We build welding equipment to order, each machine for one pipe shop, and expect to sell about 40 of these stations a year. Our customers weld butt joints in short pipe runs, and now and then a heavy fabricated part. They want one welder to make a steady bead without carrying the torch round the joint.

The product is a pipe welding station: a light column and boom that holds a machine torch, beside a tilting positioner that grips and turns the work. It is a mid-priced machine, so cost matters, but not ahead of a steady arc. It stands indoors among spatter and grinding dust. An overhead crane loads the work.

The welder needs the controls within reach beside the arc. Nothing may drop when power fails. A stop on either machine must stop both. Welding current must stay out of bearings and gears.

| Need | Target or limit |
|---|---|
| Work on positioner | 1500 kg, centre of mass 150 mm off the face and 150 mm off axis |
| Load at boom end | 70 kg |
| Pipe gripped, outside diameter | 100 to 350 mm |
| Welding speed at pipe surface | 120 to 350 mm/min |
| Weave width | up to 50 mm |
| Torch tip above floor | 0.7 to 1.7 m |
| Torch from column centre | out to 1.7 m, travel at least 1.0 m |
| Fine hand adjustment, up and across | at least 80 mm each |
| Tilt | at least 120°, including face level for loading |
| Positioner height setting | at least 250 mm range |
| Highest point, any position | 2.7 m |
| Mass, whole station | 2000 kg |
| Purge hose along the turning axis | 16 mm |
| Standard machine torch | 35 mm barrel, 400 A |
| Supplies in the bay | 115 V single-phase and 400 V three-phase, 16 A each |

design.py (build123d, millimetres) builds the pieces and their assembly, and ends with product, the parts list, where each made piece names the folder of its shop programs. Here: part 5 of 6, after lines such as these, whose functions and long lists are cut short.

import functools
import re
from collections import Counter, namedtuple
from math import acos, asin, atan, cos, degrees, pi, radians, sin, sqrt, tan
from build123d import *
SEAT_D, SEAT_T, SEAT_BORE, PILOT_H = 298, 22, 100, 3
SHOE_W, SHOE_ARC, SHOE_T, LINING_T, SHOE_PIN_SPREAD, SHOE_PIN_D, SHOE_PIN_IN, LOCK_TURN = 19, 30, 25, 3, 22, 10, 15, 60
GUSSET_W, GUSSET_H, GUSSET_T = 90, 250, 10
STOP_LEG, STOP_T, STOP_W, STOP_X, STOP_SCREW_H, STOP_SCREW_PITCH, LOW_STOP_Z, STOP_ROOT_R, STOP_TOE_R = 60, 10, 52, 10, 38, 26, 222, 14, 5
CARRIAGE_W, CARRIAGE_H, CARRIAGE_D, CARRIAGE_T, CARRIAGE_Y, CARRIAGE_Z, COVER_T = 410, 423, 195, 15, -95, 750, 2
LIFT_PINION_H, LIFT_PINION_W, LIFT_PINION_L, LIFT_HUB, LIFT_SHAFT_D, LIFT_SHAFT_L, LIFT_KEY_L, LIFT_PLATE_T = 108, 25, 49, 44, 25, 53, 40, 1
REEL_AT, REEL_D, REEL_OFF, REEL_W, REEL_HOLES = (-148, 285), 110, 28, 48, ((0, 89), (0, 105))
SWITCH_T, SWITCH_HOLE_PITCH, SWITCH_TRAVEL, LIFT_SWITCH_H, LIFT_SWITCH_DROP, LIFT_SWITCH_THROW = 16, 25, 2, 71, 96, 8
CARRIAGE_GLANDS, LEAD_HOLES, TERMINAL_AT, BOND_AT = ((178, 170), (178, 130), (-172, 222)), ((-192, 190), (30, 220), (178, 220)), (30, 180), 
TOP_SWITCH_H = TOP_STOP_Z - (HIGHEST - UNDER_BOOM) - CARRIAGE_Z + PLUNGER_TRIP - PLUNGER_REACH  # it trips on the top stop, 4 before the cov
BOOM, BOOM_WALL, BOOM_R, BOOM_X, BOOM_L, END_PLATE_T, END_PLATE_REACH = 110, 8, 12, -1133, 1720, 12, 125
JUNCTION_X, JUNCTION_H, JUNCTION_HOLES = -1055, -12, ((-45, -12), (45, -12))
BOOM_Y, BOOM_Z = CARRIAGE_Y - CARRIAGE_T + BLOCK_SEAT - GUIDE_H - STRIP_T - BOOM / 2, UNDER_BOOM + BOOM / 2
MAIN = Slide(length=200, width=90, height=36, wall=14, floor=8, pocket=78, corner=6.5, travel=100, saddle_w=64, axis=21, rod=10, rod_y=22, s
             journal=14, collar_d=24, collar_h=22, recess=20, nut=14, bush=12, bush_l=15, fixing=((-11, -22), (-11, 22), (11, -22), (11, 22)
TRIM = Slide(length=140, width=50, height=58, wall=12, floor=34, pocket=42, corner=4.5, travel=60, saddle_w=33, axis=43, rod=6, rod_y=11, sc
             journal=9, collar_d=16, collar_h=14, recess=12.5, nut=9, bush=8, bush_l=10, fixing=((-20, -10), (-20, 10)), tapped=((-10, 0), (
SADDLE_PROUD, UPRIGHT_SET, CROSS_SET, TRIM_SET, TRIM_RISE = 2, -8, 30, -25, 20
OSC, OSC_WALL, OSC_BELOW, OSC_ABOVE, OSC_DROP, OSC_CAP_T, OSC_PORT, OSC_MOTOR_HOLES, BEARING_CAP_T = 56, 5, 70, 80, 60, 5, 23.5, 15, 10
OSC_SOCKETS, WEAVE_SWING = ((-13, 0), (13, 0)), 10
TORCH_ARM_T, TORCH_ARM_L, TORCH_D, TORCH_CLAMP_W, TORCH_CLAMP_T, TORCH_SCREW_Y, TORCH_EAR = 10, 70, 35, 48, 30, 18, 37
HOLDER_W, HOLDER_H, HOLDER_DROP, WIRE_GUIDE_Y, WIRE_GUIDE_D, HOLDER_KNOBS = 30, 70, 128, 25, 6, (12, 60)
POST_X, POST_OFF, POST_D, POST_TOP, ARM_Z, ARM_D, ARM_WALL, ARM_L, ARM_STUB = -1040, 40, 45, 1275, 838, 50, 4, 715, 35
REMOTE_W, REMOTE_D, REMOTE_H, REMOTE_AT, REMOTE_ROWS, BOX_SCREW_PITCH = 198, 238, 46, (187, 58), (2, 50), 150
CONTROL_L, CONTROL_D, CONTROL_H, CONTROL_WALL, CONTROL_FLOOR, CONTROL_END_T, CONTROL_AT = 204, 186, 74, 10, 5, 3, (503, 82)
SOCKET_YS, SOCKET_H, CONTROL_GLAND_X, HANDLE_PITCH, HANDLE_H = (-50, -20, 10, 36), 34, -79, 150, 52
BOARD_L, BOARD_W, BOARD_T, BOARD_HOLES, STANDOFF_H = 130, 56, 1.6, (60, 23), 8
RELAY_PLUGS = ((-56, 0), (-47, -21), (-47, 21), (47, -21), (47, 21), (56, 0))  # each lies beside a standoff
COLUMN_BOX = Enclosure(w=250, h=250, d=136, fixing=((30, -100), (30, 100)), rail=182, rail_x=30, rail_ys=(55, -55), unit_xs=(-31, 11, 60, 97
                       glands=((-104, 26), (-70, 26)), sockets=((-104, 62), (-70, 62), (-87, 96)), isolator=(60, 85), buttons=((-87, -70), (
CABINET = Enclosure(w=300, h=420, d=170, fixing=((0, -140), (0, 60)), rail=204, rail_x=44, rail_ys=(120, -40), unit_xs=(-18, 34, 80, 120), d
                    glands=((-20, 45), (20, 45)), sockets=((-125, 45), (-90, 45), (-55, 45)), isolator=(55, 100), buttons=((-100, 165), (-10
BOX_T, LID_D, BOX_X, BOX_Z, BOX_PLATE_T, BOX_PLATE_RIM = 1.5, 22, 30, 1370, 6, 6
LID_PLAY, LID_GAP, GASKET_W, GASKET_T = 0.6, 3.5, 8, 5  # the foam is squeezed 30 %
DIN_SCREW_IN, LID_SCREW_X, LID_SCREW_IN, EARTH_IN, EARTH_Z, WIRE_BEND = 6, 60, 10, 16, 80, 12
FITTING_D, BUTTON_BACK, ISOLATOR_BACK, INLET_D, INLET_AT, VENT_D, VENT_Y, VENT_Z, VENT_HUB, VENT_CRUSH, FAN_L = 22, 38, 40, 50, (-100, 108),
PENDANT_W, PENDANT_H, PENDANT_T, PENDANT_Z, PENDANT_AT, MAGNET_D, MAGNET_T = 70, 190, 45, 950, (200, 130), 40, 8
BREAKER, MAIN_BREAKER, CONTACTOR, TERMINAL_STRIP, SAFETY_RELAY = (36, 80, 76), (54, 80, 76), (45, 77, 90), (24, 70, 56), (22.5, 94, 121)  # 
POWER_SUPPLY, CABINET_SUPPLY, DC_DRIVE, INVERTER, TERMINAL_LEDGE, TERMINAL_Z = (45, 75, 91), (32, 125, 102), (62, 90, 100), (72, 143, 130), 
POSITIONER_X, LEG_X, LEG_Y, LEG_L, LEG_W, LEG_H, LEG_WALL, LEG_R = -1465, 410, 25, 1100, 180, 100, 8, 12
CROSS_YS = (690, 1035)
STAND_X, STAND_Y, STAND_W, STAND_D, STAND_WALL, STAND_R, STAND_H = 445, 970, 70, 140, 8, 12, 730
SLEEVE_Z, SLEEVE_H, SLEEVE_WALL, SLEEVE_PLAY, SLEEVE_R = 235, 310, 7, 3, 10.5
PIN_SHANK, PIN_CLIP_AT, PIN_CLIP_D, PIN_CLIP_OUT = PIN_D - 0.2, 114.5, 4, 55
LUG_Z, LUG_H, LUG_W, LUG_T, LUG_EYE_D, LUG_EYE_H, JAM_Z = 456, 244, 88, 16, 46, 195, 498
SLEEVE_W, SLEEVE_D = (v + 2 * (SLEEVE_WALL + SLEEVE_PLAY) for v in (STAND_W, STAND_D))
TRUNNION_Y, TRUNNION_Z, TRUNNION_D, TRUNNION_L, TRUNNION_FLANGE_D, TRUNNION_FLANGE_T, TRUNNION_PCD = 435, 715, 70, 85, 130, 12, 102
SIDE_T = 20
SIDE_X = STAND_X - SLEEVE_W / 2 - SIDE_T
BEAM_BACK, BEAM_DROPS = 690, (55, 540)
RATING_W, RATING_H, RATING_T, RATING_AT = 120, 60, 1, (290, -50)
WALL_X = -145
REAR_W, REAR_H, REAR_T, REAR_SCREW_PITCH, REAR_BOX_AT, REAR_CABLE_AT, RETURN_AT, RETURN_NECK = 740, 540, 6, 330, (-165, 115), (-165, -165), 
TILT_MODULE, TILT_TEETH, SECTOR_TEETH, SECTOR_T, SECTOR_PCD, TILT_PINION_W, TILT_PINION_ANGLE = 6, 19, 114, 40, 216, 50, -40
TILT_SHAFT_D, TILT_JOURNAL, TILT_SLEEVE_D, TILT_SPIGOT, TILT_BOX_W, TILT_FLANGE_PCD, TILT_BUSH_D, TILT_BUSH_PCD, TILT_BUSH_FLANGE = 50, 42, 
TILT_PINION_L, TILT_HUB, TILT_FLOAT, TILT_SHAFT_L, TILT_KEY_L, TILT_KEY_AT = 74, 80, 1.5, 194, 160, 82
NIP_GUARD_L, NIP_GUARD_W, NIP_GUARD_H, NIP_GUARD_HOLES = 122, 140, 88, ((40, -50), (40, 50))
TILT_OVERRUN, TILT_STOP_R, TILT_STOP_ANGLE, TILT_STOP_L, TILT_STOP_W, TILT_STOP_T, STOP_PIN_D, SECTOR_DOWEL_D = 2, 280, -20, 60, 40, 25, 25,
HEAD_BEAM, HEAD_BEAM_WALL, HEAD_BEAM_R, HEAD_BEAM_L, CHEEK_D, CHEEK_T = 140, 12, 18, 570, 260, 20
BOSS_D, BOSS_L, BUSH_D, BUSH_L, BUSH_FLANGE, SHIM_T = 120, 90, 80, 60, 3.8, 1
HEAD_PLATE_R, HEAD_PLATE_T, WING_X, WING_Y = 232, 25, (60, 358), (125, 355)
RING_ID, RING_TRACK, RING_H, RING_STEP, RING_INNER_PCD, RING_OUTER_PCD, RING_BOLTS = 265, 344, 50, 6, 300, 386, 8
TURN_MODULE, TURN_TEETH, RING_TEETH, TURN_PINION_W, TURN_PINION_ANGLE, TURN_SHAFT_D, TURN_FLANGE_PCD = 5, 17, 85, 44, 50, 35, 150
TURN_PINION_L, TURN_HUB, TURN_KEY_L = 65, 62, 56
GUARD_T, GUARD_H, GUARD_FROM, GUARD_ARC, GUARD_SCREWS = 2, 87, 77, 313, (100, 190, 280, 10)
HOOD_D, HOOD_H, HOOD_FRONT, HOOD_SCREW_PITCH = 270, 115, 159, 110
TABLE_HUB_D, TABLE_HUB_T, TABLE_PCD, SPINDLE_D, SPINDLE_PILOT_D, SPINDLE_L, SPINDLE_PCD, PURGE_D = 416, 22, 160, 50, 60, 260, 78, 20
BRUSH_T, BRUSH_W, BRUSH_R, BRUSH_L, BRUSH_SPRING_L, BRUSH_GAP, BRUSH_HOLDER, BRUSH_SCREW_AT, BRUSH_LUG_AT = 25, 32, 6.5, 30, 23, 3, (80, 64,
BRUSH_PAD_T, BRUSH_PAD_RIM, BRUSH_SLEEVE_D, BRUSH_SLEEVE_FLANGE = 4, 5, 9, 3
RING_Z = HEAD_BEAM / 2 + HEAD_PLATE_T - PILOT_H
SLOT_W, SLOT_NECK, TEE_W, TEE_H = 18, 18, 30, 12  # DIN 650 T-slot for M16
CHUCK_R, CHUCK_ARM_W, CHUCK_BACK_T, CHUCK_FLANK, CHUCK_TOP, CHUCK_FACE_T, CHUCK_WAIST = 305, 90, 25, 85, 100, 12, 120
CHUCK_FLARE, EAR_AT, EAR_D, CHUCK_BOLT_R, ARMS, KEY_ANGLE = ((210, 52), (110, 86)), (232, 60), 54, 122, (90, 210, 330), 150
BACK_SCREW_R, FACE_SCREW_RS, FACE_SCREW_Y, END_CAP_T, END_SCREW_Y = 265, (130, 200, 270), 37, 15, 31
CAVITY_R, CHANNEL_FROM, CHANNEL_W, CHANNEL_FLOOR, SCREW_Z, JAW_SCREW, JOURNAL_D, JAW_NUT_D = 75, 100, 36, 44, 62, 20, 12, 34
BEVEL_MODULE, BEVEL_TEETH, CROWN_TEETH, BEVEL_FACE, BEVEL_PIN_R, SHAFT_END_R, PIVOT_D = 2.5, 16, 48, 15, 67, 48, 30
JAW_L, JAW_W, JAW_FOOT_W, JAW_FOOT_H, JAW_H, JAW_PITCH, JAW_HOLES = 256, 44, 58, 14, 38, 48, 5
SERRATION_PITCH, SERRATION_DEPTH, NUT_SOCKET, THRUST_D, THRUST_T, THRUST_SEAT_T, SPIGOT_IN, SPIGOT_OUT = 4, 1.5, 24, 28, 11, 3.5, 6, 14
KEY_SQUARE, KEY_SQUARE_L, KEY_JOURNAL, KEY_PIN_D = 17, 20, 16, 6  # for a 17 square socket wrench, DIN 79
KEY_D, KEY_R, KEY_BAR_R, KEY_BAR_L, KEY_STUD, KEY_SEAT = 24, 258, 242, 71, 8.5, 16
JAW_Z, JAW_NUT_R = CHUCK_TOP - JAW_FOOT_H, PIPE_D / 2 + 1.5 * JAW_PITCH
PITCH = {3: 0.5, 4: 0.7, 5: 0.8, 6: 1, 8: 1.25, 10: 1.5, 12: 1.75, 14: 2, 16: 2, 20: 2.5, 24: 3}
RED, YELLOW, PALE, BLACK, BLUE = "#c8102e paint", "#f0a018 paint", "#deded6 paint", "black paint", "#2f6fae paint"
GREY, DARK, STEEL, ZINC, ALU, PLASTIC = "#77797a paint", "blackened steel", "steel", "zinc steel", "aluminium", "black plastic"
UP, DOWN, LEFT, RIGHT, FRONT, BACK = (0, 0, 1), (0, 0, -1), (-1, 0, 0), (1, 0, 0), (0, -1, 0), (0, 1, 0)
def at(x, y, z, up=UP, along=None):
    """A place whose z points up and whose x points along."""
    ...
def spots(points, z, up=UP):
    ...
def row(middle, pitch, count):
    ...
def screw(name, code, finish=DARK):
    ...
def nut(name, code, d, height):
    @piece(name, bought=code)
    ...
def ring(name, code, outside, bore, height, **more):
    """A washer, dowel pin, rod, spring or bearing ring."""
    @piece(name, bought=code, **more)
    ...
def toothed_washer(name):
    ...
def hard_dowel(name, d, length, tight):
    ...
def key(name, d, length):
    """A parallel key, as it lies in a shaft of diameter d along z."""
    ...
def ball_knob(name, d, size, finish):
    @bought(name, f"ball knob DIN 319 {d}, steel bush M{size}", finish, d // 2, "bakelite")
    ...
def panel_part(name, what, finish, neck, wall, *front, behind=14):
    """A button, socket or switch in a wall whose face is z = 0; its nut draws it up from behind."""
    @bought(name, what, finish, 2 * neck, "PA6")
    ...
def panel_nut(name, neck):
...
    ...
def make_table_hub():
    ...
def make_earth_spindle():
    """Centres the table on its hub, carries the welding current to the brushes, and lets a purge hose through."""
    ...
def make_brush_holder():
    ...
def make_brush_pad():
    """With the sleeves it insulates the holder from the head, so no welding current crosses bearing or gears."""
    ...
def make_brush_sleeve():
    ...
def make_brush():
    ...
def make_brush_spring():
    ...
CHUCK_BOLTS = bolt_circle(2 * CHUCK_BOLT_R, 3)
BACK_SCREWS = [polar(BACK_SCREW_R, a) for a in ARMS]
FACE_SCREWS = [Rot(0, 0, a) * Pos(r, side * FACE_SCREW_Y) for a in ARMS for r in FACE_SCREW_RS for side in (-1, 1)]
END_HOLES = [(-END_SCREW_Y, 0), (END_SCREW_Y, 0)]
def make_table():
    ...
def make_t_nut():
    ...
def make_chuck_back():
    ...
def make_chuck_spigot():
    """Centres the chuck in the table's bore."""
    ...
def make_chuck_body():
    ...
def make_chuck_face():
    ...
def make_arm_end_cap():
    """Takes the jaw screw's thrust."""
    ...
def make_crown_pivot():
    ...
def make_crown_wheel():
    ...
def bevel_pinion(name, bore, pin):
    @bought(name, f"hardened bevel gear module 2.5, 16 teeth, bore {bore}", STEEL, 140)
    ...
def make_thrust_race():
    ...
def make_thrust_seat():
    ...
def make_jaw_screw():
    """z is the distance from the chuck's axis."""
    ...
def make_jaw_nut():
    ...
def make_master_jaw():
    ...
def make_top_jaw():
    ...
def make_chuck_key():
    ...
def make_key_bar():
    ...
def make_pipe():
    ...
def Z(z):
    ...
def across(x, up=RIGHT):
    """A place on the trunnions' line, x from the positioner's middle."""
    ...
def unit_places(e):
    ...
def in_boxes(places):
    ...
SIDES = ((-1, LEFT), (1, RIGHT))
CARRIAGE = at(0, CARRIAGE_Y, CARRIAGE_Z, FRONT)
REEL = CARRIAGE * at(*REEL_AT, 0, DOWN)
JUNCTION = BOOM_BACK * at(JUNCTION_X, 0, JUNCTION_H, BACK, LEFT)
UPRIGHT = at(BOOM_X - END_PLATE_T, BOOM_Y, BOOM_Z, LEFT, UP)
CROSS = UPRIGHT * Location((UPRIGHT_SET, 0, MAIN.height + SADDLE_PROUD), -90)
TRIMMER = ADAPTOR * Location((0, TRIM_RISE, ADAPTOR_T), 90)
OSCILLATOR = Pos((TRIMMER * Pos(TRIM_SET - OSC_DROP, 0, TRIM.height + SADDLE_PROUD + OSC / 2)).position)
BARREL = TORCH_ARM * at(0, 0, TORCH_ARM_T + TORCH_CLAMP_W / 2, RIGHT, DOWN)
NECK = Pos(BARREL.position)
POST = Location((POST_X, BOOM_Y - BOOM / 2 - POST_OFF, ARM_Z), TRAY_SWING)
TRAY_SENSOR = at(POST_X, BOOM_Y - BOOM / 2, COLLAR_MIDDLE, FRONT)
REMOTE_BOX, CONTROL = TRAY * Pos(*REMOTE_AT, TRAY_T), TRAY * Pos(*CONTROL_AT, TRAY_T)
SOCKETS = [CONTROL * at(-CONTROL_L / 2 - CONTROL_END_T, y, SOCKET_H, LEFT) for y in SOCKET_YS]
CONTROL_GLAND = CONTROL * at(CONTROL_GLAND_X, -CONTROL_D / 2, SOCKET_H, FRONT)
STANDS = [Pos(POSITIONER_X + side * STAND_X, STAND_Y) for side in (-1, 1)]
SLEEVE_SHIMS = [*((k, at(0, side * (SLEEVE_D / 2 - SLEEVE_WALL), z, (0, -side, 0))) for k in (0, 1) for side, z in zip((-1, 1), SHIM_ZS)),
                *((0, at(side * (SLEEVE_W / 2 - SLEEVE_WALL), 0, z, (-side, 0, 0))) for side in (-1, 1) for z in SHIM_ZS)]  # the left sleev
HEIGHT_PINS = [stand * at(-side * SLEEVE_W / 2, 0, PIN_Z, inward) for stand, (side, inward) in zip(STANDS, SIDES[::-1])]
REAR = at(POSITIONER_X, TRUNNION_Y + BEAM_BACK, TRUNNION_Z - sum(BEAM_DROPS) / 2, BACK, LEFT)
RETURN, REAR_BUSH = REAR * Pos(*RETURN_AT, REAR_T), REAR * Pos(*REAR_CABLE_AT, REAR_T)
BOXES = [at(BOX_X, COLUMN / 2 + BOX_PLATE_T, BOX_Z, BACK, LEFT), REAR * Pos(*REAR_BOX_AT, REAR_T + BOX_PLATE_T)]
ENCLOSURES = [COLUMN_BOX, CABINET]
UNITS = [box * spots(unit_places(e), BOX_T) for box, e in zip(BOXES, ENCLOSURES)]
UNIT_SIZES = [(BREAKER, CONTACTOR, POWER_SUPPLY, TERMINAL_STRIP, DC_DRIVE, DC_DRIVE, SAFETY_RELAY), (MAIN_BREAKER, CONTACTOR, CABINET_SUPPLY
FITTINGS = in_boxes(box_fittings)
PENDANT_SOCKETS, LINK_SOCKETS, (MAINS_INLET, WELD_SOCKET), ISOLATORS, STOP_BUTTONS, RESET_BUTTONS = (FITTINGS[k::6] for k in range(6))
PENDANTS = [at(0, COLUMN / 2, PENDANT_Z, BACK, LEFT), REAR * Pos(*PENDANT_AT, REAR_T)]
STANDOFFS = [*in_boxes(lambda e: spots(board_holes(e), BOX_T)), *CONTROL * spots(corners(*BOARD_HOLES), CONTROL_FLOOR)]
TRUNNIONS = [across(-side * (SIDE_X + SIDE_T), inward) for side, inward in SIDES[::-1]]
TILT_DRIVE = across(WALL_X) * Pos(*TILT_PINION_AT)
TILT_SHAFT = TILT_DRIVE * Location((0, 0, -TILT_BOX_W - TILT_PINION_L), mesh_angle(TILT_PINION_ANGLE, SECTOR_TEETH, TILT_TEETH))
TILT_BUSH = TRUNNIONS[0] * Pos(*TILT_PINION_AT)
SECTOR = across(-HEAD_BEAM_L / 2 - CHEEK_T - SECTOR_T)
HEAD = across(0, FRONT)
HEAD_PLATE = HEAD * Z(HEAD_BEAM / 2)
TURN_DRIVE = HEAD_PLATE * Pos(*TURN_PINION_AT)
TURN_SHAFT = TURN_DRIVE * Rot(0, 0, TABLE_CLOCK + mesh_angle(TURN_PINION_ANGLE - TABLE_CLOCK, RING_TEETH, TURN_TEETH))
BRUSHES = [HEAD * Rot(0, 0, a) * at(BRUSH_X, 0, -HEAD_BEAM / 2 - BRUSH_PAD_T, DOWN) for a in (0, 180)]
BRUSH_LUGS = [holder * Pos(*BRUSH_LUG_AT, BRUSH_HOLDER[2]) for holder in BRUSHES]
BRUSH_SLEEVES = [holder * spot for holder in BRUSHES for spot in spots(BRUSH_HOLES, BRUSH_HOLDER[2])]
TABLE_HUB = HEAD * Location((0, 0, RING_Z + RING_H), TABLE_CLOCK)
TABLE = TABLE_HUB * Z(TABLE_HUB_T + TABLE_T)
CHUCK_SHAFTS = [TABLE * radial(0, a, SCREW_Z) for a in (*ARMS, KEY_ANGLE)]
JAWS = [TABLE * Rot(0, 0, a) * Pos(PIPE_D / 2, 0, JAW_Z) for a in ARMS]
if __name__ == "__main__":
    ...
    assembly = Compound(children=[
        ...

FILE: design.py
        *SOCKETS * panel_part("Control socket", "keyed M12 panel socket with plug, 5 pole 4 A", "nickel", 12, CONTROL_END_T, (8, 32), (11, 20), (14, 20), (14, 4), (17, 4), (17, 0)),  # Control socket
        *[socket * Z(-CONTROL_END_T) for socket in SOCKETS] * panel_nut("Socket nut", 12),  # Socket nut
        CONTROL * at(0, CONTROL_D / 2, HANDLE_H, BACK) * make_control_handle(),  # Control handle-1
        *[CONTROL * at(x, CONTROL_D / 2 - CONTROL_WALL, HANDLE_H, FRONT) for x in row(0, HANDLE_PITCH, 2)] * screw("Handle screw", "ISO7380 M4x16"),  # Handle screw
        CONTROL * Z(CONTROL_FLOOR + STANDOFF_H) * make_weave_board(),  # Weave board-1

        BOXES[0] * make_box_plate(),  # Box plate-1
        BOXES[0] * make_box(),  # Box-1
        BOXES[0] * lid_place(COLUMN_BOX) * make_box_lid(),  # Box lid-1
        BOXES[0] * lid_place(COLUMN_BOX) * Z(BOX_T) * make_box_gasket(),  # Box gasket-1
        *[BOXES[0] * Pos(COLUMN_BOX.rail_x, y, BOX_T) for y in COLUMN_BOX.rail_ys] * din_rail("DIN rail", COLUMN_BOX),  # DIN rail
        UNITS[0][0] * din_module("Breaker", "circuit breaker 2 poles C16 A 230 V", "white plastic", 260, BREAKER),  # Breaker-1
        UNITS[0][2] * din_module("Power supply", "power supply 24 V 2.5 A, input 100 to 240 V", "grey plastic", 250, POWER_SUPPLY),  # Power supply-1
        *UNITS[0][4:6] * din_module("DC drive", "four-quadrant DC servo drive 115 V to 90 V 10 A, with encoder, limit and safe torque off inputs", BLACK, 550, DC_DRIVE),  # DC drive
        BOXES[1] * make_cabinet_plate(),  # Cabinet plate-1
        BOXES[1] * make_cabinet(),  # Cabinet-1
        BOXES[1] * lid_place(CABINET) * make_cabinet_lid(),  # Cabinet lid-1
        BOXES[1] * lid_place(CABINET) * Z(BOX_T) * make_cabinet_gasket(),  # Cabinet gasket-1
        *[BOXES[1] * Pos(CABINET.rail_x, y, BOX_T) for y in CABINET.rail_ys] * din_rail("Cabinet rail", CABINET),  # Cabinet rail
        UNITS[1][0] * din_module("Main breaker", "circuit breaker 3 poles C16 A 400 V", "white plastic", 380, MAIN_BREAKER),  # Main breaker-1
        UNITS[1][2] * din_module("Cabinet supply", "power supply 24 V 3.75 A, input 180 to 550 V", ALU, 450, CABINET_SUPPLY),  # Cabinet supply-1
        *UNITS[1][4:6] * din_module("Inverter", "frequency inverter 400 V 1.5 kW 4 A, with safe torque off", BLACK, 1100, INVERTER),  # Inverter
        *[units[1] for units in UNITS] * din_module("Contactor", "contactor 18 A 480 V, coil 24 V", "grey plastic", 350, CONTACTOR),  # Contactor
        *[units[3] for units in UNITS] * din_module("Terminal strip", "terminal blocks with earth, 20 A", "grey plastic", 120, TERMINAL_STRIP),  # Terminal strip
        *[units[6] for units in UNITS] * din_module("Safety relay", "two-channel emergency stop relay 24 V, monitored reset, 4 force-guided contacts 6 A, PL e", "#f0c018 plastic", 190, SAFETY_RELAY),  # Safety relay
        *in_boxes(lambda e: spots(e.fixing, 0)) * screw("Box plate screw", "ISO10642 M6x12"),  # Box plate screw
        *[spot * at(0, 0, -BOX_T, DOWN) for spot in in_boxes(lid_screws)] * clinch_nut("Clinch nut"),  # Clinch nut
        *[spot * Z(BOX_T + LID_PLAY) for spot in in_boxes(lid_screws)] * screw("Lid screw", "ISO7380 M4x8", ZINC),  # Lid screw
        *in_boxes(lambda e: spots(din_holes(e), BOX_T + 1)) * screw("Earth screw", "ISO7380 M5x8", ZINC),  # Earth screw
        *in_boxes(earth_studs) * ring("Earth stud", "STUD M5x12", 5, 0, 12),  # Earth stud
        *[stud * Z(BOX_T) for stud in in_boxes(earth_studs)] * toothed_washer("Earth washer"),  # Earth washer
        *[stud * Z(BOX_T + 1) for stud in in_boxes(earth_studs)] * nut("Earth nut", "ISO4032 M5", 5, 4.7),  # Earth nut
        *in_boxes(lambda e: [board_place(e)]) * make_relay_board(),  # Relay board
        *STANDOFFS * make_standoff(),  # Standoff
        *[spot * Z(STANDOFF_H + BOARD_T) for spot in STANDOFFS] * screw("Board screw", "ISO7380 M3x6", ZINC),  # Board screw
        *[*in_boxes(box_glands), *CARRIAGE * spots(CARRIAGE_GLANDS, 0, DOWN), CONTROL_GLAND] * gland("Gland"),  # Gland
        *[spot * Z(-BOX_T) for spot in in_boxes(box_glands)] * make_gland_nut(),  # Gland nut
        MAINS_INLET * panel_part("Mains inlet", "locking mains inlet 20 A 125 V, 2 poles and earth", PLASTIC, FITTING_D, BOX_T, (26, 24), (26, 5), (32, 5), (32, 0)),  # Mains inlet-1
        BOXES[1] * CABINET_INLET * panel_part("Cabinet inlet", "mains inlet IEC 60309 16 A 400 V, 3 poles and earth, 6 h", "red plastic", INLET_D, BOX_T, (56, 60), (56, 8), (66, 8), (66, 0)),  # Cabinet inlet-1
        BOXES[1] * CABINET_INLET * Z(-BOX_T) * panel_nut("Inlet nut", INLET_D),  # Inlet nut-1
        *PENDANT_SOCKETS * panel_part("Pendant socket", "keyed panel socket with plug, 12 poles 24 V 5 A", "nickel", FITTING_D, BOX_T, (12, 30), (22, 22), (22, 3), (28, 3), (28, 0)),  # Pendant socket
        *LINK_SOCKETS * panel_part("Link socket", "keyed panel socket with plug, 10 poles 24 V 5 A", "nickel", FITTING_D, BOX_T, (12, 30), (22, 22), (22, 3), (28, 3), (28, 0)),  # Link socket
        WELD_SOCKET * panel_part("Weld enable socket", "keyed panel socket, 4 poles 24 V 5 A", "nickel", FITTING_D, BOX_T, (22, 14), (22, 3), (28, 3), (28, 0)),  # Weld enable socket-1
        *ISOLATORS * panel_part("Isolator", "lockable main switch 3 poles 25 A 690 V", "red plastic", FITTING_D, BOX_T, (36, 32), (40, 28), (40, 10), (62, 10), (62, 0), behind=ISOLATOR_BACK),  # Isolator
        *STOP_BUTTONS * panel_part("Stop button", "emergency stop button 22 mm, 2 NC, 24 V 3 A", "red plastic", FITTING_D, BOX_T,
                                   (28, 30), (40, 25), (40, 18), (24, 16), (24, 8), (30, 8), (30, 0), behind=BUTTON_BACK),  # Stop button
        *RESET_BUTTONS * panel_part("Reset button", "push button 22 mm, 1 NO, 24 V 3 A", "blue plastic", FITTING_D, BOX_T, (22, 11), (22, 9), (30, 9), (30, 0), behind=BUTTON_BACK),  # Reset button
        *[spot * Z(-BOX_T) for spot in FITTINGS] * panel_nut("Button nut", FITTING_D),  # Button nut
        BOXES[1] * FAN * air_filter("Filter fan", "filter fan 24 V 0.1 A, 25 m3/h", 160, FAN_L),  # Filter fan-1
        BOXES[1] * AIR_OUTLET * air_filter("Air outlet", "outlet grille with mat", 60, 12),  # Air outlet-1
        *PENDANTS * make_pendant(),  # Pendant
        *PENDANTS * ring("Pendant magnet", "ferrite pot magnet 40 x 8, 125 N", MAGNET_D, 0, MAGNET_T, finish=ZINC, material="steel", grams=55),  # Pendant magnet

        *[at(POSITIONER_X + side * LEG_X, LEG_Y, LEG_H / 2, BACK) for side in (-1, 1)] * make_leg(),  # Leg
        *[at(POSITIONER_X - LEG_X + LEG_W / 2, y, LEG_H / 2, RIGHT) for y in CROSS_YS] * make_cross_member(),  # Cross member
        *[stand * Z(LEG_H) for stand in STANDS] * make_stand(),  # Stand
        *[stand * Z(LEG_H + STAND_H) for stand in STANDS] * make_stand_cap(),  # Stand cap
        *[stand * Rot(0, 0, a) * at(-GUSSET_T / 2, STAND_D / 2, LEG_H, RIGHT) for stand in STANDS for a in (0, 180)] * make_stand_gusset(),  # Stand gusset
        *[stand * Z(SLEEVE_Z) for stand in STANDS] * make_sleeve(),  # Sleeve
        *[STANDS[k] * spot for k, spot in SLEEVE_SHIMS] * make_sleeve_shim(),  # Sleeve shim
        *[stand * at(0, -SLEEVE_D / 2, LUG_Z, FRONT) for stand in STANDS] * make_lifting_lug(),  # Lifting lug
        *[stand * at(0, -STAND_D / 2 - 30, JAM_Z, FRONT) for stand in STANDS] * screw("Jam bolt", "ISO4017 M16x30", ZINC),  # Jam bolt
        *HEIGHT_PINS * make_height_pin(),  # Height pin
        *[pin * Z(PIN_CLIP_AT) for pin in HEIGHT_PINS] * make_height_pin_clip(),  # Height pin clip
        TRUNNIONS[0] * make_left_side_plate(),  # Left side plate-1
        across(SIDE_X) * make_right_side_plate(),  # Right side plate-1
        across(SIDE_X + SIDE_T) * Pos(*RATING_AT) * make_chuck_rating_plate(),  # Chuck rating plate-1
        *[across(-SIDE_X) * Pos(BEAM_BACK - LEG_W / 2, -drop) for drop in BEAM_DROPS] * make_body_beam(),  # Body beam
        across(WALL_X) * make_drive_wall(),  # Drive wall-1
        REAR * make_rear_plate(),  # Rear plate-1
        *REAR * spots(REAR_HOLES, REAR_T) * screw("Rear screw", "ISO7380 M6x12", ZINC),  # Rear screw
        RETURN * panel_part("Return socket", "insulated welding cable socket 35 to 70 mm2, 400 A", PLASTIC, RETURN_NECK, REAR_T, (34, 20), (38, 4), (44, 4), (44, 0)),  # Return socket-1
        RETURN * Z(-REAR_T) * panel_nut("Return nut", RETURN_NECK),  # Return nut-1
        TILT_DRIVE * make_tilt_gearmotor(),  # Tilt gearmotor-1
        TILT_SHAFT * Z(TILT_BOX_W + TILT_PINION_L) * make_tilt_output(),  # Tilt output-1
        *TILT_DRIVE * spots(TILT_FLANGE_HOLES, SIDE_T) * screw("Tilt flange screw", "ISO4762 M12x40"),  # Tilt flange screw
        TRUNNIONS[0] * NIP_GUARD * make_tilt_pinion_guard(),  # Tilt pinion guard-1
        *TRUNNIONS[0] * NIP_GUARD * spots(NIP_GUARD_HOLES, GUARD_T) * clinch_nut("Tilt guard nut"),  # Tilt guard nut
        *TRUNNIONS[0] * NIP_GUARD * spots(NIP_GUARD_HOLES, -SIDE_T, DOWN) * screw("Tilt guard screw", "ISO4762 M4x25", ZINC),  # Tilt guard screw
        TILT_SHAFT * at(0, 0, TILT_PINION_L, DOWN) * make_tilt_pinion(),  # Tilt pinion-1
        TILT_SHAFT * make_tilt_shaft(),  # Tilt shaft-1
        *[TILT_SHAFT * Location((0, 0, TILT_KEY_AT), a) for a in (0, 180)] * key("Tilt key", TILT_SHAFT_D, TILT_KEY_L),  # Tilt key
        TILT_DRIVE * Z(4) * ring("Tilt washer", "heavy washer DIN 1052 M16, 68 x 18 x 6", 68, 18, 6, finish=ZINC, material="steel"),  # Tilt washer-1
        TILT_DRIVE * Z(4 + 6) * screw("Tilt end bolt", "ISO4762 M16x70"),  # Tilt end bolt-1
        TILT_BUSH * make_tilt_bush(),  # Tilt bush-1
        *TILT_BUSH * spots(TILT_BUSH_HOLES, -TILT_BUSH_FLANGE, DOWN) * screw("Bush screw", "ISO4762 M8x25", ZINC),  # Bush screw
        *TRUNNIONS * make_trunnion(),  # Trunnion
        *[pin * spot for pin in TRUNNIONS for spot in spots(TRUNNION_HOLES, -TRUNNION_FLANGE_T, DOWN)] * screw("Trunnion screw", "ISO4762 M10x30", ZINC),  # Trunnion screw

        *[pin * Z(SIDE_T) for pin in TRUNNIONS] * ring("Trunnion shim", "shim ring DIN 988 70 x 90 x 1, thickness chosen on assembly", 90, TRUNNION_D + 0.1, SHIM_T, finish=STEEL, material="steel"),  # Trunnion shim
        *across(SIDE_X) * TILT_SWITCHES * make_tilt_switch(),  # Tilt switch
        *across(SIDE_X) * TILT_SWITCHES * make_tilt_switch_plunger(),  # Tilt switch plunger
        *[across(SIDE_X) * switch * spot for switch in TILT_SWITCHES for spot in spots(SWITCH_HOLES, -SWITCH_T, DOWN)] * screw("Tilt switch screw", "ISO4762 M5x25"),  # Tilt switch screw

        across(-HEAD_BEAM_L / 2) * make_head_beam(),  # Head beam-1
        *[across(side * HEAD_BEAM_L / 2, out) for side, out in SIDES] * make_head_cheek(),  # Head cheek
        *[across(side * HEAD_BEAM_L / 2, out) for side, out in SIDES] * make_trunnion_boss(),  # Trunnion boss
        *[pin * Z(SIDE_X + SIDE_T - HEAD_BEAM_L / 2 - BOSS_L) for pin in TRUNNIONS] * make_trunnion_bush(),  # Trunnion bush
        across(HEAD_BEAM_L / 2) * TILT_CAM * screw("Tilt striker", "ISO4762 M8x10"),  # Tilt striker-1
        SECTOR * make_sector(),  # Sector-1
        *SECTOR * spots(SECTOR_HOLES, 0, DOWN) * screw("Sector screw", "ISO4762 M16x60"),  # Sector screw
        *SECTOR * spots(SECTOR_DOWELS, SECTOR_T + CHEEK_T, DOWN) * hard_dowel("Sector dowel", SECTOR_DOWEL_D, SECTOR_T + CHEEK_T, 0.03),  # Sector dowel
        *SECTOR * spots(STOP_PINS, SECTOR_T, DOWN) * hard_dowel("Tilt stop pin", STOP_PIN_D, 70, 0.04),  # Tilt stop pin
        TRUNNIONS[0] * Rot(0, 0, TILT_STOP_ANGLE) * Pos(TILT_STOP_R, 0, SIDE_T) * make_tilt_stop(),  # Tilt stop-1
        HEAD_PLATE * make_head_plate(),  # Head plate-1
        TURN_DRIVE * make_rotation_gearmotor(),  # Rotation gearmotor-1
        TURN_SHAFT * make_rotation_output(),  # Rotation output-1
        TURN_SHAFT * Z(TURN_SHAFT_L - TURN_PINION_L / 2) * key("Rotation key", TURN_SHAFT_D, TURN_KEY_L),  # Rotation key-1
        TURN_SHAFT * at(0, 0, TURN_SHAFT_L, DOWN) * make_rotation_pinion(),  # Rotation pinion-1
        TURN_SHAFT * Z(TURN_SHAFT_L) * ring("Rotation washer", "extra large washer ISO 7094 M12", 44, 13.5, 4, finish=ZINC, material="steel"),  # Rotation washer-1
        TURN_SHAFT * Z(TURN_SHAFT_L + 4) * screw("Rotation end bolt", "ISO4017 M12x25", ZINC),  # Rotation end bolt-1
        *TURN_DRIVE * spots(TURN_FLANGE_HOLES, HEAD_PLATE_T) * screw("Rotation flange screw", "ISO10642 M10x40"),  # Rotation flange screw
        HEAD * Z(RING_Z) * make_table_inner_ring(),  # Table inner ring-1
        TABLE_HUB * Z(-RING_H) * make_table_gear_ring(),  # Table gear ring-1
        *HEAD * spots(RING_INNER_HOLES, RING_Z + RING_H - RING_STEP - 13) * screw("Ring screw", "ISO4762 M12x50"),  # Ring screw
        HEAD_PLATE * make_gear_guard(),  # Gear guard-1
        HEAD * at(HOOD_X, WING_Y[1] + GUARD_T, HOOD_FRONT - HOOD_D / 2, FRONT) * make_drive_hood(),  # Drive hood-1
        *HEAD_PLATE * SHIELDS * make_pinion_shield(),  # Pinion shield
        HEAD_PLATE * APRON * make_pinion_apron(),  # Pinion apron-1
        *[HEAD_PLATE * spot * Z(GUARD_T) for spot in GUARD_HOLES + HOOD_HOLES + SHIELD_HOLES] * screw("Guard screw", "ISO7380 M5x12", ZINC),  # Guard screw
        *BRUSHES * make_brush_holder(),  # Brush holder
        *[holder * at(-BRUSH_GAP, 0, BRUSH_HOLDER[2] / 2, RIGHT) for holder in BRUSHES] * make_brush(),  # Brush
        *[holder * at(BRUSH_L - BRUSH_GAP, 0, BRUSH_HOLDER[2] / 2, RIGHT) for holder in BRUSHES] * make_brush_spring(),  # Brush spring
        *[holder * Z(-BRUSH_PAD_T) for holder in BRUSHES] * make_brush_pad(),  # Brush pad
        *BRUSH_SLEEVES * make_brush_sleeve(),  # Brush sleeve
        *[sleeve * Z(BRUSH_SLEEVE_FLANGE) for sleeve in BRUSH_SLEEVES] * screw("Brush screw", "ISO4762 M6x60", ZINC),  # Brush screw
        *BRUSH_LUGS * ring("Brush lug", "eyes of two copper cable lugs 50 mm2, M10", 22, 10.5, 5, finish="copper", material="copper"),  # Brush lug
        *[lug * Z(5) for lug in BRUSH_LUGS] * screw("Lug bolt", "ISO4017 M10x20", ZINC),  # Lug bolt
        TABLE_HUB * make_table_hub(),  # Table hub-1
        *TABLE_HUB * spots(RING_OUTER_HOLES, TABLE_HUB_T - 13) * screw("Table hub screw", "ISO4762 M12x35"),  # Table hub screw
        TABLE_HUB * at(0, 0, -PILOT_H, DOWN) * make_earth_spindle(),  # Earth spindle-1
        *TABLE_HUB * spots(SPINDLE_HOLES, -PILOT_H - 10, DOWN) * screw("Spindle screw", "ISO4762 M8x25"),  # Spindle screw
        TABLE * make_table(),  # Table-1
        *TABLE * spots(TABLE_HOLES, -17) * screw("Table screw", "ISO4762 M16x40"),  # Table screw

        *[TABLE * Rot(0, 0, 120 * k) * Pos(CHUCK_BOLT_R, 0, -SLOT_NECK) for k in range(3)] * make_t_nut(),  # T-nut
        *TABLE * spots(CHUCK_BOLTS, CHUCK_FLANK - 10) * screw("Chuck bolt", "ISO4762 M16x100"),  # Chuck bolt
        TABLE * make_chuck_back(),  # Chuck back-1
        TABLE * at(0, 0, 0, DOWN) * make_chuck_spigot(),  # Chuck spigot-1
        TABLE * make_chuck_body(),  # Chuck body-1
        *TABLE * spots(BACK_SCREWS, 0, DOWN) * screw("Back screw", "ISO10642 M8x40"),  # Back screw
        TABLE * Z(CHUCK_TOP) * make_chuck_face(),  # Chuck face-1
        *TABLE * Z(CHUCK_TOP + CHUCK_FACE_T) * FACE_SCREWS * screw("Face screw", "ISO10642 M6x25"),  # Face screw
        TABLE * at(0, 0, CHUCK_BACK_T, DOWN) * make_crown_pivot(),  # Crown pivot-1
        TABLE * Rot(0, 0, 180 / CROWN_TEETH) * at(0, 0, SCREW_Z, DOWN) * make_crown_wheel(),  # Crown wheel-1
        *CHUCK_SHAFTS[:3] * bevel_pinion("Bevel pinion", JOURNAL_D, 4),  # Bevel pinion
        *[shaft * at(0, -13, BEVEL_PIN_R, BACK) for shaft in CHUCK_SHAFTS[:3]] * hard_dowel("Pinion pin", 4, 26, 0.02),  # Pinion pin
        CHUCK_SHAFTS[3] * bevel_pinion("Key pinion", KEY_JOURNAL, KEY_PIN_D),  # Key pinion-1
        CHUCK_SHAFTS[3] * at(0, -13, BEVEL_PIN_R, BACK) * hard_dowel("Key pin", KEY_PIN_D, 26, 0.02),  # Key pin-1
        *[shaft * Z(CHUCK_R) for shaft in CHUCK_SHAFTS[:3]] * make_thrust_race(),  # Thrust race
        *[shaft * Z(CHUCK_R) for shaft in CHUCK_SHAFTS[:3]] * make_thrust_seat(),  # Thrust seat
        *CHUCK_SHAFTS[:3] * make_jaw_screw(),  # Jaw screw
        *[TABLE * Rot(0, 0, a) * Pos(JAW_NUT_R, 0, SCREW_Z) for a in ARMS] * make_jaw_nut(),  # Jaw nut
        *[shaft * Z(CHUCK_R) for shaft in CHUCK_SHAFTS[:3]] * make_arm_end_cap(),  # Arm end cap
        *[shaft * spot for shaft in CHUCK_SHAFTS[:3] for spot in spots(END_HOLES, CHUCK_R + END_CAP_T)] * screw("End cap screw", "ISO10642 M8x30"),  # End cap screw
        *JAWS * make_master_jaw(),  # Master jaw
        *[jaw * Z(JAW_H) for jaw in JAWS] * make_top_jaw(),  # Top jaw
        *[jaw * Pos((k + 0.5) * JAW_PITCH, 0, JAW_H + 12) for jaw in JAWS for k in (0, 1)] * screw("Top jaw screw", "ISO4762 M12x25"),  # Top jaw screw
        CHUCK_SHAFTS[3] * make_chuck_key(),  # Chuck key-1
        CHUCK_SHAFTS[3] * at(0, 0, KEY_BAR_R, RIGHT) * make_key_bar(),  # Key bar-1
        *[CHUCK_SHAFTS[3] * at(side * (KEY_BAR_L / 2 - KEY_STUD), 0, KEY_BAR_R, out) for side, out in SIDES] * ball_knob("Key ball", 20, 6, "white plastic"),  # Key ball
        TABLE * Z(JAW_Z + JAW_H) * make_pipe(),  # Pipe-1
    ])

    count, placed = Counter(), {}
    for copy in assembly.children:
        count[copy.label] += 1
        placed[f"{copy.label}-{count[copy.label]}"] = copy.location

    def every(*names):
        """All copies of these pieces; a name with its number stands for itself."""
        return [c for name in names for c in ([name] if name in placed else [f"{name}-{k + 1}" for k in range(count[name])])]

    def share(k, of, *names):
        """The k-th of so many equal lots of these pieces' copies."""
        return [c for name in names for c in every(name)[k * count[name] // of:(k + 1) * count[name] // of]]

    def point(place, x=0, y=0, z=0):
        return [round(v, 3) for v in (place * Pos(x, y, z)).position]

    def way(place, local=UP):
        return [round(v, 6) for v in (place * Pos(*local)).position - place.position]

    def put(names, towards=UP, travel=60):
        return {"put": [names] if names[0] == "@" else every(*([names] if isinstance(names, str) else names)), "from": list(towards), "travel": travel}

    def each(*names, local=UP, travel=60):
        """Steps that bring each copy in along its own axis, those that lie alike together."""
        lots = {}
        for c in every(*names):
            lots.setdefault(tuple(way(placed[c], local)), []).append(c)
        return [put(lot, towards, travel) for towards, lot in lots.items()]

    def aside(name, steps, towards, travel):
        return [{"group": name, "steps": steps}, put("@" + name, towards, travel)]

    def joint(name, kind, on, place, local=UP, **more):
        return {"name": name, "type": kind, "on": on, "moves": more.pop("moves", name), "at": point(place), "axis": way(place, local), **more}

    def pairs(first, second, how):
        """Joins each copy of the first piece to its own copy of the second."""
        ones, others = every(first), every(second)
        return [[c, others[k * len(others) // len(ones)], how] for k, c in enumerate(ones)]

    # Each box's plate, case, lid and gasket, then its two rails with the units on them
    BOX_PARTS = [(every("Box plate", "Box", "Box lid", "Box gasket"), every("DIN rail-1", "Breaker", "Contactor-1", "Power supply", "Terminal strip-1"), every("DIN rail-2", "DC drive", "Safety relay-1")),
                 (every("Cabinet plate", "Cabinet", "Cabinet lid", "Cabinet gasket"), every("Cabinet rail-1", "Main breaker", "Contactor-2", "Cabinet supply", "Terminal strip-2"),
                  every("Cabinet rail-2", "Inverter", "Safety relay-2"))]
    WALL_PARTS, WALL_NUTS = [every("Mains inlet"), every("Cabinet inlet", "Weld enable socket", "Filter fan", "Air outlet")], [[], every("Inlet nut")]

    def box_copies(k):
        return [*(c for lot in BOX_PARTS[k] for c in lot), *WALL_PARTS[k], *WALL_NUTS[k], *share(k, 3, "Standoff", "Board screw"), *share(k, 4, "Gland"),
                *share(k, 2, "Box plate screw", "Clinch nut", "Lid screw", "Earth screw", "Earth stud", "Earth washer", "Earth nut", "Relay board", "Gland nut",
                       "Pendant socket", "Link socket", "Isolator", "Stop button", "Reset button", "Button nut", "Pendant", "Pendant magnet")]

    def box_steps(k):
        (plate, case, lid, gasket), *rails = BOX_PARTS[k]
        out, own = way(BOXES[k]), lambda *names: share(k, 2, *names)
        earth = lambda n: [*each(own("Earth stud")[n], local=DOWN, travel=20), *each(own("Earth washer")[n], travel=20), *each(own("Earth nut")[n], travel=20)]
        return [put(plate, out), *each(*own("Box plate screw")),
                *aside(f"box {k + 1}", [put(case), *each(*own("Clinch nut"), travel=10), *earth(0)], out, 60),
                *(step for rail, *units in rails for step in aside(f"units on {rail}", [put(rail), *(put(unit, LEFT, 280) for unit in units)], out, 180)),
                *each(*own("Earth screw"), *share(k, 3, "Standoff"), travel=180), put(own("Relay board"), out, 180), *each(*share(k, 3, "Board screw"), travel=180),
                *each(*share(k, 4, "Gland"), *own("Pendant socket", "Link socket", "Isolator"), *WALL_PARTS[k]), *each(*own("Gland nut"), *own("Button nut")[:4], *WALL_NUTS[k], local=DOWN, travel=45),
                *aside(f"lid {k + 1}", [put(lid), *each(gasket), *earth(1), *each(*own("Stop button", "Reset button")), *each(*own("Button nut")[4:], local=DOWN)], out, 60),
                *each(*own("Lid screw"), travel=20), *aside(f"pendant {k + 1}", [put(own("Pendant")), put(own("Pendant magnet"), FRONT)], out, 60)]

    def rod_screws(k):
        return every("Rod set screw")[2 * k:2 * k + 2]

    def slide_steps(k, body, screws, saddle, insert, bushes, rods, collar_nut, collar, lead_screw, knob):
        along = way(placed[body], RIGHT)
        return [put(body, LEFT), *each(*screws), *aside(f"saddle {k + 1}", [put(saddle), *each(insert, *bushes, travel=70)], LEFT, 60),
                put(rods, along, 220), *each(*rod_screws(k)), put(collar_nut, LEFT), put(collar, along), put(lead_screw, along, 220), put(knob, along)]

    def roller_steps(k):
        near, far = ([f"Roller inner ring-{n}", f"Roller outer ring-{n}"] for n in (2 * k + 1, 2 * k + 2))
        return aside(f"roller {k + 1}", [put(f"Roller-{k + 1}"), put(near, FRONT), put(far, BACK), put(f"Roller stud-{k + 1}", FRONT), *each(f"Roller washer-{k + 1}"), *each(f"Roller screw-{k + 1}")], BACK, 60)

    def drive_steps(name):
        return [put([f"{name} gearmotor", f"{name} output"]), put(f"{name} motor plate", BACK, 80), *each(f"{name} flange screw"), *each(f"{name} key", local=RIGHT, travel=10), put(f"{name} pinion", BACK),
                *each(f"{name} set screw", travel=20)]

    SLIDES = (("upright slide", "boom", UPRIGHT, MAIN, UPRIGHT_SET, "Slide saddle-1", "Slide body-1", ["Slide nut-1", "Lead screw-1"]),
              ("cross slide", "upright slide", CROSS, MAIN, CROSS_SET, "Slide saddle-2", "Slide body-2", ["Slide nut-2", "Lead screw-2"]),
              ("trim slide", "cross slide", TRIMMER, TRIM, TRIM_SET, "Trim saddle-1", "Trim body-1", ["Trim slide nut-1", "Trim lead screw-1"]))
    JAW_RANGE = [CHANNEL_FROM + JAW_NUT_D / 2 - JAW_NUT_R, CHUCK_R - THRUST_T - JAW_NUT_D / 2 - JAW_NUT_R]
    SHOE_LIFT = PITCH[16] * LOCK_TURN / 360

    def cable(d, *legs, finish="black rubber"):
        """A leg is a body, a place on it, and points there; a point may end in the way the cable runs."""
        return {"d": d, "finish": finish, "through": [[body, point(place, *p[:3]), *(way(place, heading) for heading in p[3:])] for body, place, *points in legs for p in points]}

    def box_wires(body, k):
        """2.5 mm2 cores for mains, motors and earth, 0.5 mm2 for the 24 V circuits; cores that share a way are sleeved together. Each end is given as it leaves its terminal."""
        def terminal(unit, pole, side, toward=0):
            """Out of a unit's upper (1) or lower (-1) face, and round into the lane there."""
            x, y, z = (Pos(*unit_places(e)[unit], BOX_T) * din_terminals(UNIT_SIZES[k][unit], side)[pole]).position
            lane, out = lanes[(unit > strip) + (side < 0)], (0, side, 0)
            return [(x, y - 4 * side, z, out), *[(x, lane - side * WIRE_BEND, z, out), (x + toward * WIRE_BEND, lane, z, (toward, 0, 0))] * abs(toward)]

        def to_bay(unit, pole, z):
            """Along the lowest lane and up into the bay."""
            return [*terminal(unit, pole, -1, -1), (bay + 12, lanes[2], z, LEFT), (bay - 2, lanes[2] + 14, z, BACK)]

        def from_floor(x, z, reach=BOX_T + 14):
            return [(x, reach - e.h / 2, z, BACK)]

        def from_board(plug, pole=0):
            spot = (board_place(e) * Pos(*RELAY_PLUGS[plug], BOARD_T) * Pos(2.5 * pole, 0)).position
            return [(*spot, UP), (spot.X, spot.Y - 14, spot.Z + 24, FRONT)]

        def run(start, *rest):
            *between, end = rest
            return [*start, *between, *((x, y, z, [-v for v in heading]) for x, y, z, heading in reversed(end))]

        breaker, contactor, supply, strip, *drives, relay = range(7)
        e = ENCLOSURES[k]
        (upper, lower), (tall, tallest) = e.rail_ys, (max(size[1] for size in lot) / 2 for lot in (UNIT_SIZES[k][:4], UNIT_SIZES[k][4:]))
        lanes, bay = (upper + tall + WIRE_BEND, (upper - tall + lower + tallest) / 2, lower - tallest - WIRE_BEND), e.rail_x - e.rail / 2
        pendant, link, third = e.sockets
        inlet_x, inlet_z = (third, INLET_AT)[k]
        switch_x, (switch_y, switch_z) = BOX_T + ISOLATOR_BACK - e.w / 2, e.isolator
        stop, reset = ([(x, y, e.d + LID_GAP - BUTTON_BACK, DOWN)] for x, y in e.buttons)
        stud_x, stud_y = e.w / 2 - EARTH_IN, e.h / 2 - BOX_T - 2
        mains = [run(from_floor(inlet_x - 5, inlet_z - 3), [(switch_x - 16, switch_y - FITTING_D / 2, switch_z, FRONT)]),
                 run([(switch_x - 5, switch_y - FITTING_D / 2, switch_z, FRONT)], *[(switch_x + 16, switch_y - 40, switch_z - 14)] * k, terminal(breaker, 0, -1, -1)),
                 run(terminal(breaker, -1, 1, 1), terminal(contactor, 1, 1, -1)), run(terminal(breaker, 0, 1, 1), (e.unit_xs[contactor], lanes[0], 62), terminal(supply, -1, 1, -1)),
                 run(terminal(contactor, 0, -1), terminal(drives[0], -1, 1)), run(terminal(contactor, -1, -1), terminal(drives[1], 0, 1)),
                 *(run(terminal(drive, 3, -1, -1), *[(x + 24, 24 - e.h / 2, z + 12)] * (1 - k), from_floor(x, z, 4)) for drive, (x, z) in zip(drives, e.glands))]  # the motor cables' cores
        control = [run(terminal(supply, 0, -1, 1), terminal(relay, 0, 1, -1)),  # 24 V to the safety relay
                   run(terminal(relay, 1, 1, -1), (e.unit_xs[supply], lanes[1], 66), terminal(contactor, 1, -1, 1)),  # contactor coil and mirror contact
                   run(to_bay(relay, 0, 80), stop), run(stop, from_floor(pendant[0] - 4, pendant[1] + 4)),  # stop circuit: relay, button, pendant
                   run(from_floor(*pendant), ((pendant[0] + link[0]) / 2, 34 - e.h / 2, link[1], RIGHT), from_floor(*link)),  # on to the other machine
                   run(from_floor(link[0] - 4, link[1] - 4), (bay - 16, lanes[2] + 40, 48), to_bay(relay, 1, 36)),  # and back
                   *(run(to_bay(relay, pole, 76 - 4 * pole), reset) for pole in (0, 1)), run(to_bay(relay, 0, 40), from_board(0)),  # reset; switched 24 V to the relay board
                   run(terminal(relay, 0, -1, -1), terminal(drives[1], 2, -1, 1)), run(terminal(drives[1], 0, -1, -1), terminal(drives[0], -1, -1, 1)),  # safe torque off and commands, from drive to drive
                   run(from_floor(pendant[0] + 4, pendant[1] - 4), (bay - 24, lanes[2] + 44, 52), to_bay(drives[0], 2, 46)),  # the pendant's speeds and directions
                   *(run(to_bay(drive, 1, 44), from_board(plug)) for drive, plugs in zip(drives[:k + 1], ((1, 2), (3, 4))) for plug in plugs),  # run contacts and brakes
                   *[run(to_bay(drives[1], 1, 44), from_board(5))] * (1 - k),  # the weave control's supply joins the signal loop
                   *[run(terminal(relay, 1, -1, -1), (third[0] + 24, lanes[2] - 8, 64), from_floor(*third)),  # weld enable
                     *(run([(FAN_L - e.w / 2, VENT_Y, VENT_Z + 4 * pole, RIGHT)], (bay - 22, VENT_Y - 80, VENT_Z - 30 + 4 * pole, FRONT), from_board(5, pole)) for pole in (-1, 1))] * k]  # filter fan
        earth = [run(from_floor(inlet_x + 6, inlet_z - 5), (bay - 6, lanes[1] - 20, 88, BACK), (bay + 12, lanes[1], 88, RIGHT), terminal(strip, 0, -1, -1)),
                 run(terminal(strip, 1, 1), (stud_x, stud_y - 3, EARTH_Z - 24), [(stud_x, stud_y, EARTH_Z - 4, DOWN)]),
                 ((stud_x, stud_y, EARTH_Z + 4, UP), (stud_x, stud_y - 25, e.d - 30), (stud_x - 8, stud_y - 88, e.d - 20), (stud_x, e.h / 2 - 4 * EARTH_IN - 4, e.d + LID_GAP - 2, BACK))]
        return [cable(d, (body, BOXES[k], *points), finish=f"{colour} plastic") for d, colour, runs in ((4, "brown", mains), (3, "blue", control), (3, "green", earth)) for points in runs]

    def from_gland(body, k, drive):
        """A motor cable's sheath begins in its gland."""
        return body, BOXES[k] * box_glands(ENCLOSURES[k])[drive], (0, 0, -7, UP), (0, 0, 30, UP)

    def over_boom(x, y, d, socket_x):
        """Up the boom's front, across its top and down into the junction box."""
        return "boom", HERE, (x, y, BOOM_Z + 25, UP), ((x + socket_x) / 2, BOOM_Y + 4, BOOM_Z + (BOOM + d) / 2 + 27, BACK), (socket_x, BOOM_Y + 77, BOOM_Z + JUNCTION_H + 28, DOWN)

    def to_oscillator(k):
        """Over the boom, behind the slides and down into a socket."""
        x, lid = OSC_SOCKETS[k][0], OSC_ABOVE + OSC_CAP_T
        return [("boom", HERE, (-1116 - 7 * k, -259, 1095, UP), (-1116 - 7 * k, -205, 1140, BACK), (-1125, -80 - 8 * k, 1122), (-1165, -45 - 8 * k, 1085), (-1250, -50 - 8 * k, 1045)),
                ("trim slide", OSCILLATOR, (x + 10, 90, lid + 25), (x, 30, lid + 65), (x, 0, lid + 30, DOWN))]

    HERE, WEAVE_BOARD_TOP = Location(), CONTROL_FLOOR + STANDOFF_H + BOARD_T
    LEFT_HOLE, MIDDLE_HOLE, RIGHT_HOLE = LEAD_HOLES

    # Rails
    #   Manipulator: 115 V 16 A from the Mains inlet through Isolator-1 and the Breaker; Contactor-1 feeds both DC drives (90 V, 10 A each).
    #   Positioner: 400 V three-phase 16 A from the Cabinet inlet through Isolator-2 and the Main breaker; Contactor-2 feeds both Inverters (4 A each). Neither inlet takes the other's plug.
    #   Earth: from each inlet to its Terminal strip, then by the rail's Earth screws to the frame, and by leads to the Earth studs of case and lid.
    #   Each motor cable has an earth core: that of the power loop goes on to the Carriage earth screw, that of the rotation cable earths the tilt head.
    #   24 V from the Power supply (2.5 A) and the Cabinet supply (3.75 A), for Safety relay, encoder and sensors; 5 V 0.1 A from the Weave board's regulator.
    #   Switched 24 V, from each Safety relay to its Relay board: brakes, fans and Weave board.
    #   Welding current, 400 A from the welding set: Boom junction, torch hose, arc, pipe, chuck, table, Earth spindle, brushes in their insulated holders, braids, Brush lugs, two leads, Return socket.
    # Loads
    #   Lift motor 5 A: DC drive-1, power loop, Carriage terminals, motor lead. Its brake, 0.7 A: Relay board-1, same loop. The Fall catch needs no power.
    #   Lift encoder: speed and absolute place for DC drive-1, by encoder lead and signal loop. Boom motor 0.7 A: DC drive-2, signal loop, boom motor lead.
    #   Lift switch (first step: creep speed, at both strikers; second step: lower limit, at the thicker Striker only), Top switch (upper limit), Boom sensors 1 and 2 (limits): inputs of the DC drives, by their leads and the signal loop.
    #   Boom sensor-3 and the Tray sensor lie in parallel in DC drive-2's inward enable: past TRAY_ZONE the boom runs in only with the tray swung out.
    #   Weave board: signal loop, Cable reel, Boom junction, its supply lead. Weave stepper 1 A: the board's driver, by the stepper lead; its home sensor: by the lead through the tray arm.
    #   Tilt motor 2.7 A: Inverter-2, tilt cable, which also carries its brake (0.9 A, Relay board-2) and both Tilt switches (limit inputs).
    #   Rotation motor 1.9 A: Inverter-1, rotation cable, which also carries its brake (0.9 A) and its fan; these and the Filter fan: Relay board-2.
    # Stop circuit
    #   Both Stop buttons and the stops of both Pendants, which the welder keeps at hand, lie in series in two channels, over the link lead, on Safety relay-2; Safety relay-1 follows it.
    #   Any of them takes the torque off all four drives, drops both contactors and all three brakes, cuts the weave, and opens the Weld enable socket's contact, which ends the arc.
    #   Nothing starts again until the Reset buttons are pressed, and not then if a contactor's mirror contact shows it welded.
    #   The welding set and the mains leads are left out
    cables = [
        *box_wires("column", 0), *box_wires("body", 1),
        cable(7, ("column", LINK_SOCKETS[0], (0, 0, 30, UP)), ("column", HERE, (70, 140, 700), (60, 200, 260)), ("floor", HERE, (60, 380, 95), (-40, 640, 4, (-1, 1, 0)), (-800, 1190, 4, LEFT), (-1150, 1190, 40)),
              ("body", LINK_SOCKETS[1], (0, 0, 30, DOWN)), finish="#d0d0cc rubber"),  # link lead of the stop circuit
        *(cable(7, (body, socket, (0, 0, 30, UP)), (body, HERE, *slack), (body, pendant, (0, -PENDANT_H / 2, PENDANT_T / 2, BACK)))
          for body, socket, pendant, slack in zip(("column", "body"), PENDANT_SOCKETS, PENDANTS, ([(110, 150, 850, DOWN), (55, 125, 780)], [(-1260, 1230, 130), (-1560, 1200, 160)]))),
        *(cable(9, from_gland("column", 0, k), ("column", HERE, (BOX_X - COLUMN_BOX.glands[k][0], 180, 560, DOWN)), ("carriage", HERE, (128 - 20 * k, 120, 500, FRONT), (125, 65 - 20 * k, 600)),
                ("carriage", grip, (0, 0, 25, DOWN), (0, 0, -10, DOWN)),  # power loop and signal loop
                ("carriage", CARRIAGE, (x, h, -40, UP), (x, h, 12, UP), (x - 30, 140 - 16 * k, 36), (80 - 10 * k, 128 - 12 * k, 28), (49 - 10 * k, 165, 28, BACK)))
          for k, ((x, h), grip) in enumerate(zip(CARRIAGE_GLANDS, CARRIAGE * CABLE_ARM * GRIPS))),
        cable(6, ("carriage", CARRIAGE, (21, 165, 30, FRONT), (19, 140, 58), (14, 132, 125), (8, 98, 168), (43, LIFT_PINION_H - 50, 164, RIGHT))),  # lift motor and brake
        cable(3, ("carriage", CARRIAGE, (51, 172, 34.5, UP), (61, 166, 46), (BOND_AT[0] - 4, BOND_AT[1] + 3, CARRIAGE_T + 1.5, DOWN)), finish="green plastic"),  # the power loop's earth core, on to the plate
        cable(4, ("carriage", CARRIAGE, (29, 165, 32, FRONT), (36, 145, 55), (110, 134, 98), (172, 124, 103), (190, LIFT_PINION_H - 22, 103, FRONT))),  # encoder
        cable(5, ("carriage", CARRIAGE, (11, 165, 30, FRONT), (5, 142, 52), (-6, 142, 70), (-13, 170, 88, BACK))),  # boom motor
        *(cable(4, ("carriage", CARRIAGE, (x, 195, 30, BACK), (x, MIDDLE_HOLE[1], 14, DOWN), (x, MIDDLE_HOLE[1], 3, DOWN), (x, MIDDLE_HOLE[1] + 16 * side, -10, (0, side, 0)), (*end, -8, (0, side, 0))))
          for side, end in ((-1, (30, LIFT_SWITCH_H + 10)), (1, (STOP_X + 10, TOP_SWITCH_H - 10))) for x in [MIDDLE_HOLE[0] - 2.5 * side]),  # lift switch and top switch
        cable(4, ("carriage", CARRIAGE, (5, 187, 29, LEFT), (-87, 181, 29, LEFT), (-172, 186, 32, LEFT), (*LEFT_HOLE, 15, DOWN), (*LEFT_HOLE, 0, DOWN),
                  (-194, 210, -16, BACK), (-197, 308, -24, BACK), (*BOOM_SENSORS[0], -12, UP))),  # left boom sensor
        *(cable(4, ("carriage", CARRIAGE, (55, 189, z, RIGHT), (140, 189, z, RIGHT), (x - 6, 202, 32), (x, RIGHT_HOLE[1], 14, DOWN), (x, RIGHT_HOLE[1], 0, DOWN), *between, (*sensor, -12, UP)))
          for x, z, sensor, between in ((180.5, 28, BOOM_SENSORS[1], [(178, 245, -16, BACK), (142, 305, -28)]), (175.5, 33, BOOM_SENSORS[2], [(155, 230, -20), (116, 250, -27)]))),  # right boom sensor and zone sensor
        cable(8, ("carriage", CARRIAGE, (5, 176, 34, LEFT), (-87, 178, 42, LEFT), (-138, 186, 44), (-164, 210, 39), (*CARRIAGE_GLANDS[2], 12, DOWN), (*CARRIAGE_GLANDS[2], -26, DOWN),
                  (-160, 194, -56), (-126, 192, -56), (-122, 237, -52, (-1, 2, 0)))),  # feed of the cable reel
        cable(8, ("carriage", REEL, (-REEL_D / 2, 0, REEL_OFF + REEL_W / 2, LEFT)), ("boom", JUNCTION * Pos(*REEL_PLUG), (-12, 0, 0, RIGHT))),  # the reel's cable, taut behind the boom
        cable(18, ("torch", BARREL, (0, 0, NECK_REACH + 175, UP)),
              ("boom", HERE, (-1408, -535, 968), (-1322, -500, 886), (-1236, -420, 836), (-1160, -350, 845), (-1120, -300, 923)), over_boom(-1101, -266, 18, -1092), finish="#2e2e2e rubber"),  # torch hose, without its tie
        cable(12, ("tray", REMOTE_BOX, (0, -REMOTE_D / 2 - 50, 22, FRONT)), ("tray", HERE, (-903, -490, 765), (-918, -455, 690), (-957, -400, 646), (-995, -330, 662), (-1006, -268, 760), (-1000, -256, 890, UP)),
              ("boom", HERE, (-1001, -277, 1015, UP)), over_boom(-1001, -277, 12, -1035)),  # remote lead
        cable(9, ("tray", CONTROL, (-50, -23, WEAVE_BOARD_TOP + 2)), ("tray", CONTROL_GLAND, (0, 0, -14, UP), (0, 0, 28, UP)), ("tray", HERE, (-678, -495, 800), (-745, -450, 685), (-865, -410, 635), (-964, -350, 682), (-986, -270, 775), (-986, -262, 880, UP)),
              ("boom", HERE, (-1000, -292, 1015, UP)), over_boom(-1000, -292, 9, -1010)),  # supply of the weave control; it and the remote lead climb in front of the post clamp, which keeps the carriage off them

        cable(3, ("boom", TRAY_SENSOR, (-8, 7, 3, BACK), (-8, 22, 3, BACK)), ("boom", HERE, (JUNCTION_X, BOOM_Y + 10, BOOM_Z + 82, BACK), (JUNCTION_X, BOOM_Y + 77, BOOM_Z + JUNCTION_H + 28, DOWN))),  # tray sensor
        cable(6, ("tray", SOCKETS[2], (0, 0, 32, UP)), ("tray", HERE, (-712, -375, 935), (-752, -465, 862), (-778, -492, 790), (-802, -440, 665), (-840, -390, 598), (-892, -370, 582), (-945, -345, 620),
                  (-985, -300, 695), (-1012, -246, 790), (-1030, -244, 900), (-1095, -256, 985)), *to_oscillator(0)),  # stepper lead
        cable(5, ("tray", SOCKETS[0], (0, 0, 32, UP)), ("tray", HERE, (-718, -425, 895), (-715, -485, 842), (-635, -525, 800), (-490, -545, 772), (-385, -520, 785)),
              ("tray", POST, (ARM_L - ARM_STUB + 28, -5, -28), (ARM_L - ARM_STUB - 5, 0, -8, LEFT), (5 - ARM_STUB, 0, -8, LEFT), (-ARM_STUB - 24, 10, 20)), ("tray", HERE, (-1112, -262, 960)), *to_oscillator(1)),  # home sensor lead
        *(cable(4, ("trim slide", OSCILLATOR, (x, 0, OSC_ABOVE - 3, DOWN), end)) for (x, _), end in zip(OSC_SOCKETS, ((-18, 0, 23, DOWN), (2, 0, 33, DOWN)))),  # sockets to the stepper's terminals and the home sensor
        cable(5, ("torch", BARREL, (TORCH_D / 2, 0, 125, RIGHT)), ("torch", NECK, (42, -105, 70), (30, -60, 140), (12, -5, 160), (0, 25, 100), (0, WIRE_GUIDE_Y, HOLDER_H + 13 - HOLDER_DROP, DOWN)),
              finish="#4a4a4a plastic"),  # filler wire liner
        *(cable(3, ("tray", socket, (0, 0, -17, DOWN)), ("tray", CONTROL, (*plug, WEAVE_BOARD_TOP, DOWN))) for socket, plug in zip(SOCKETS, ((-48, 22), (-35, 22), (-58, 1), (-31, 22)))),  # sockets to the board
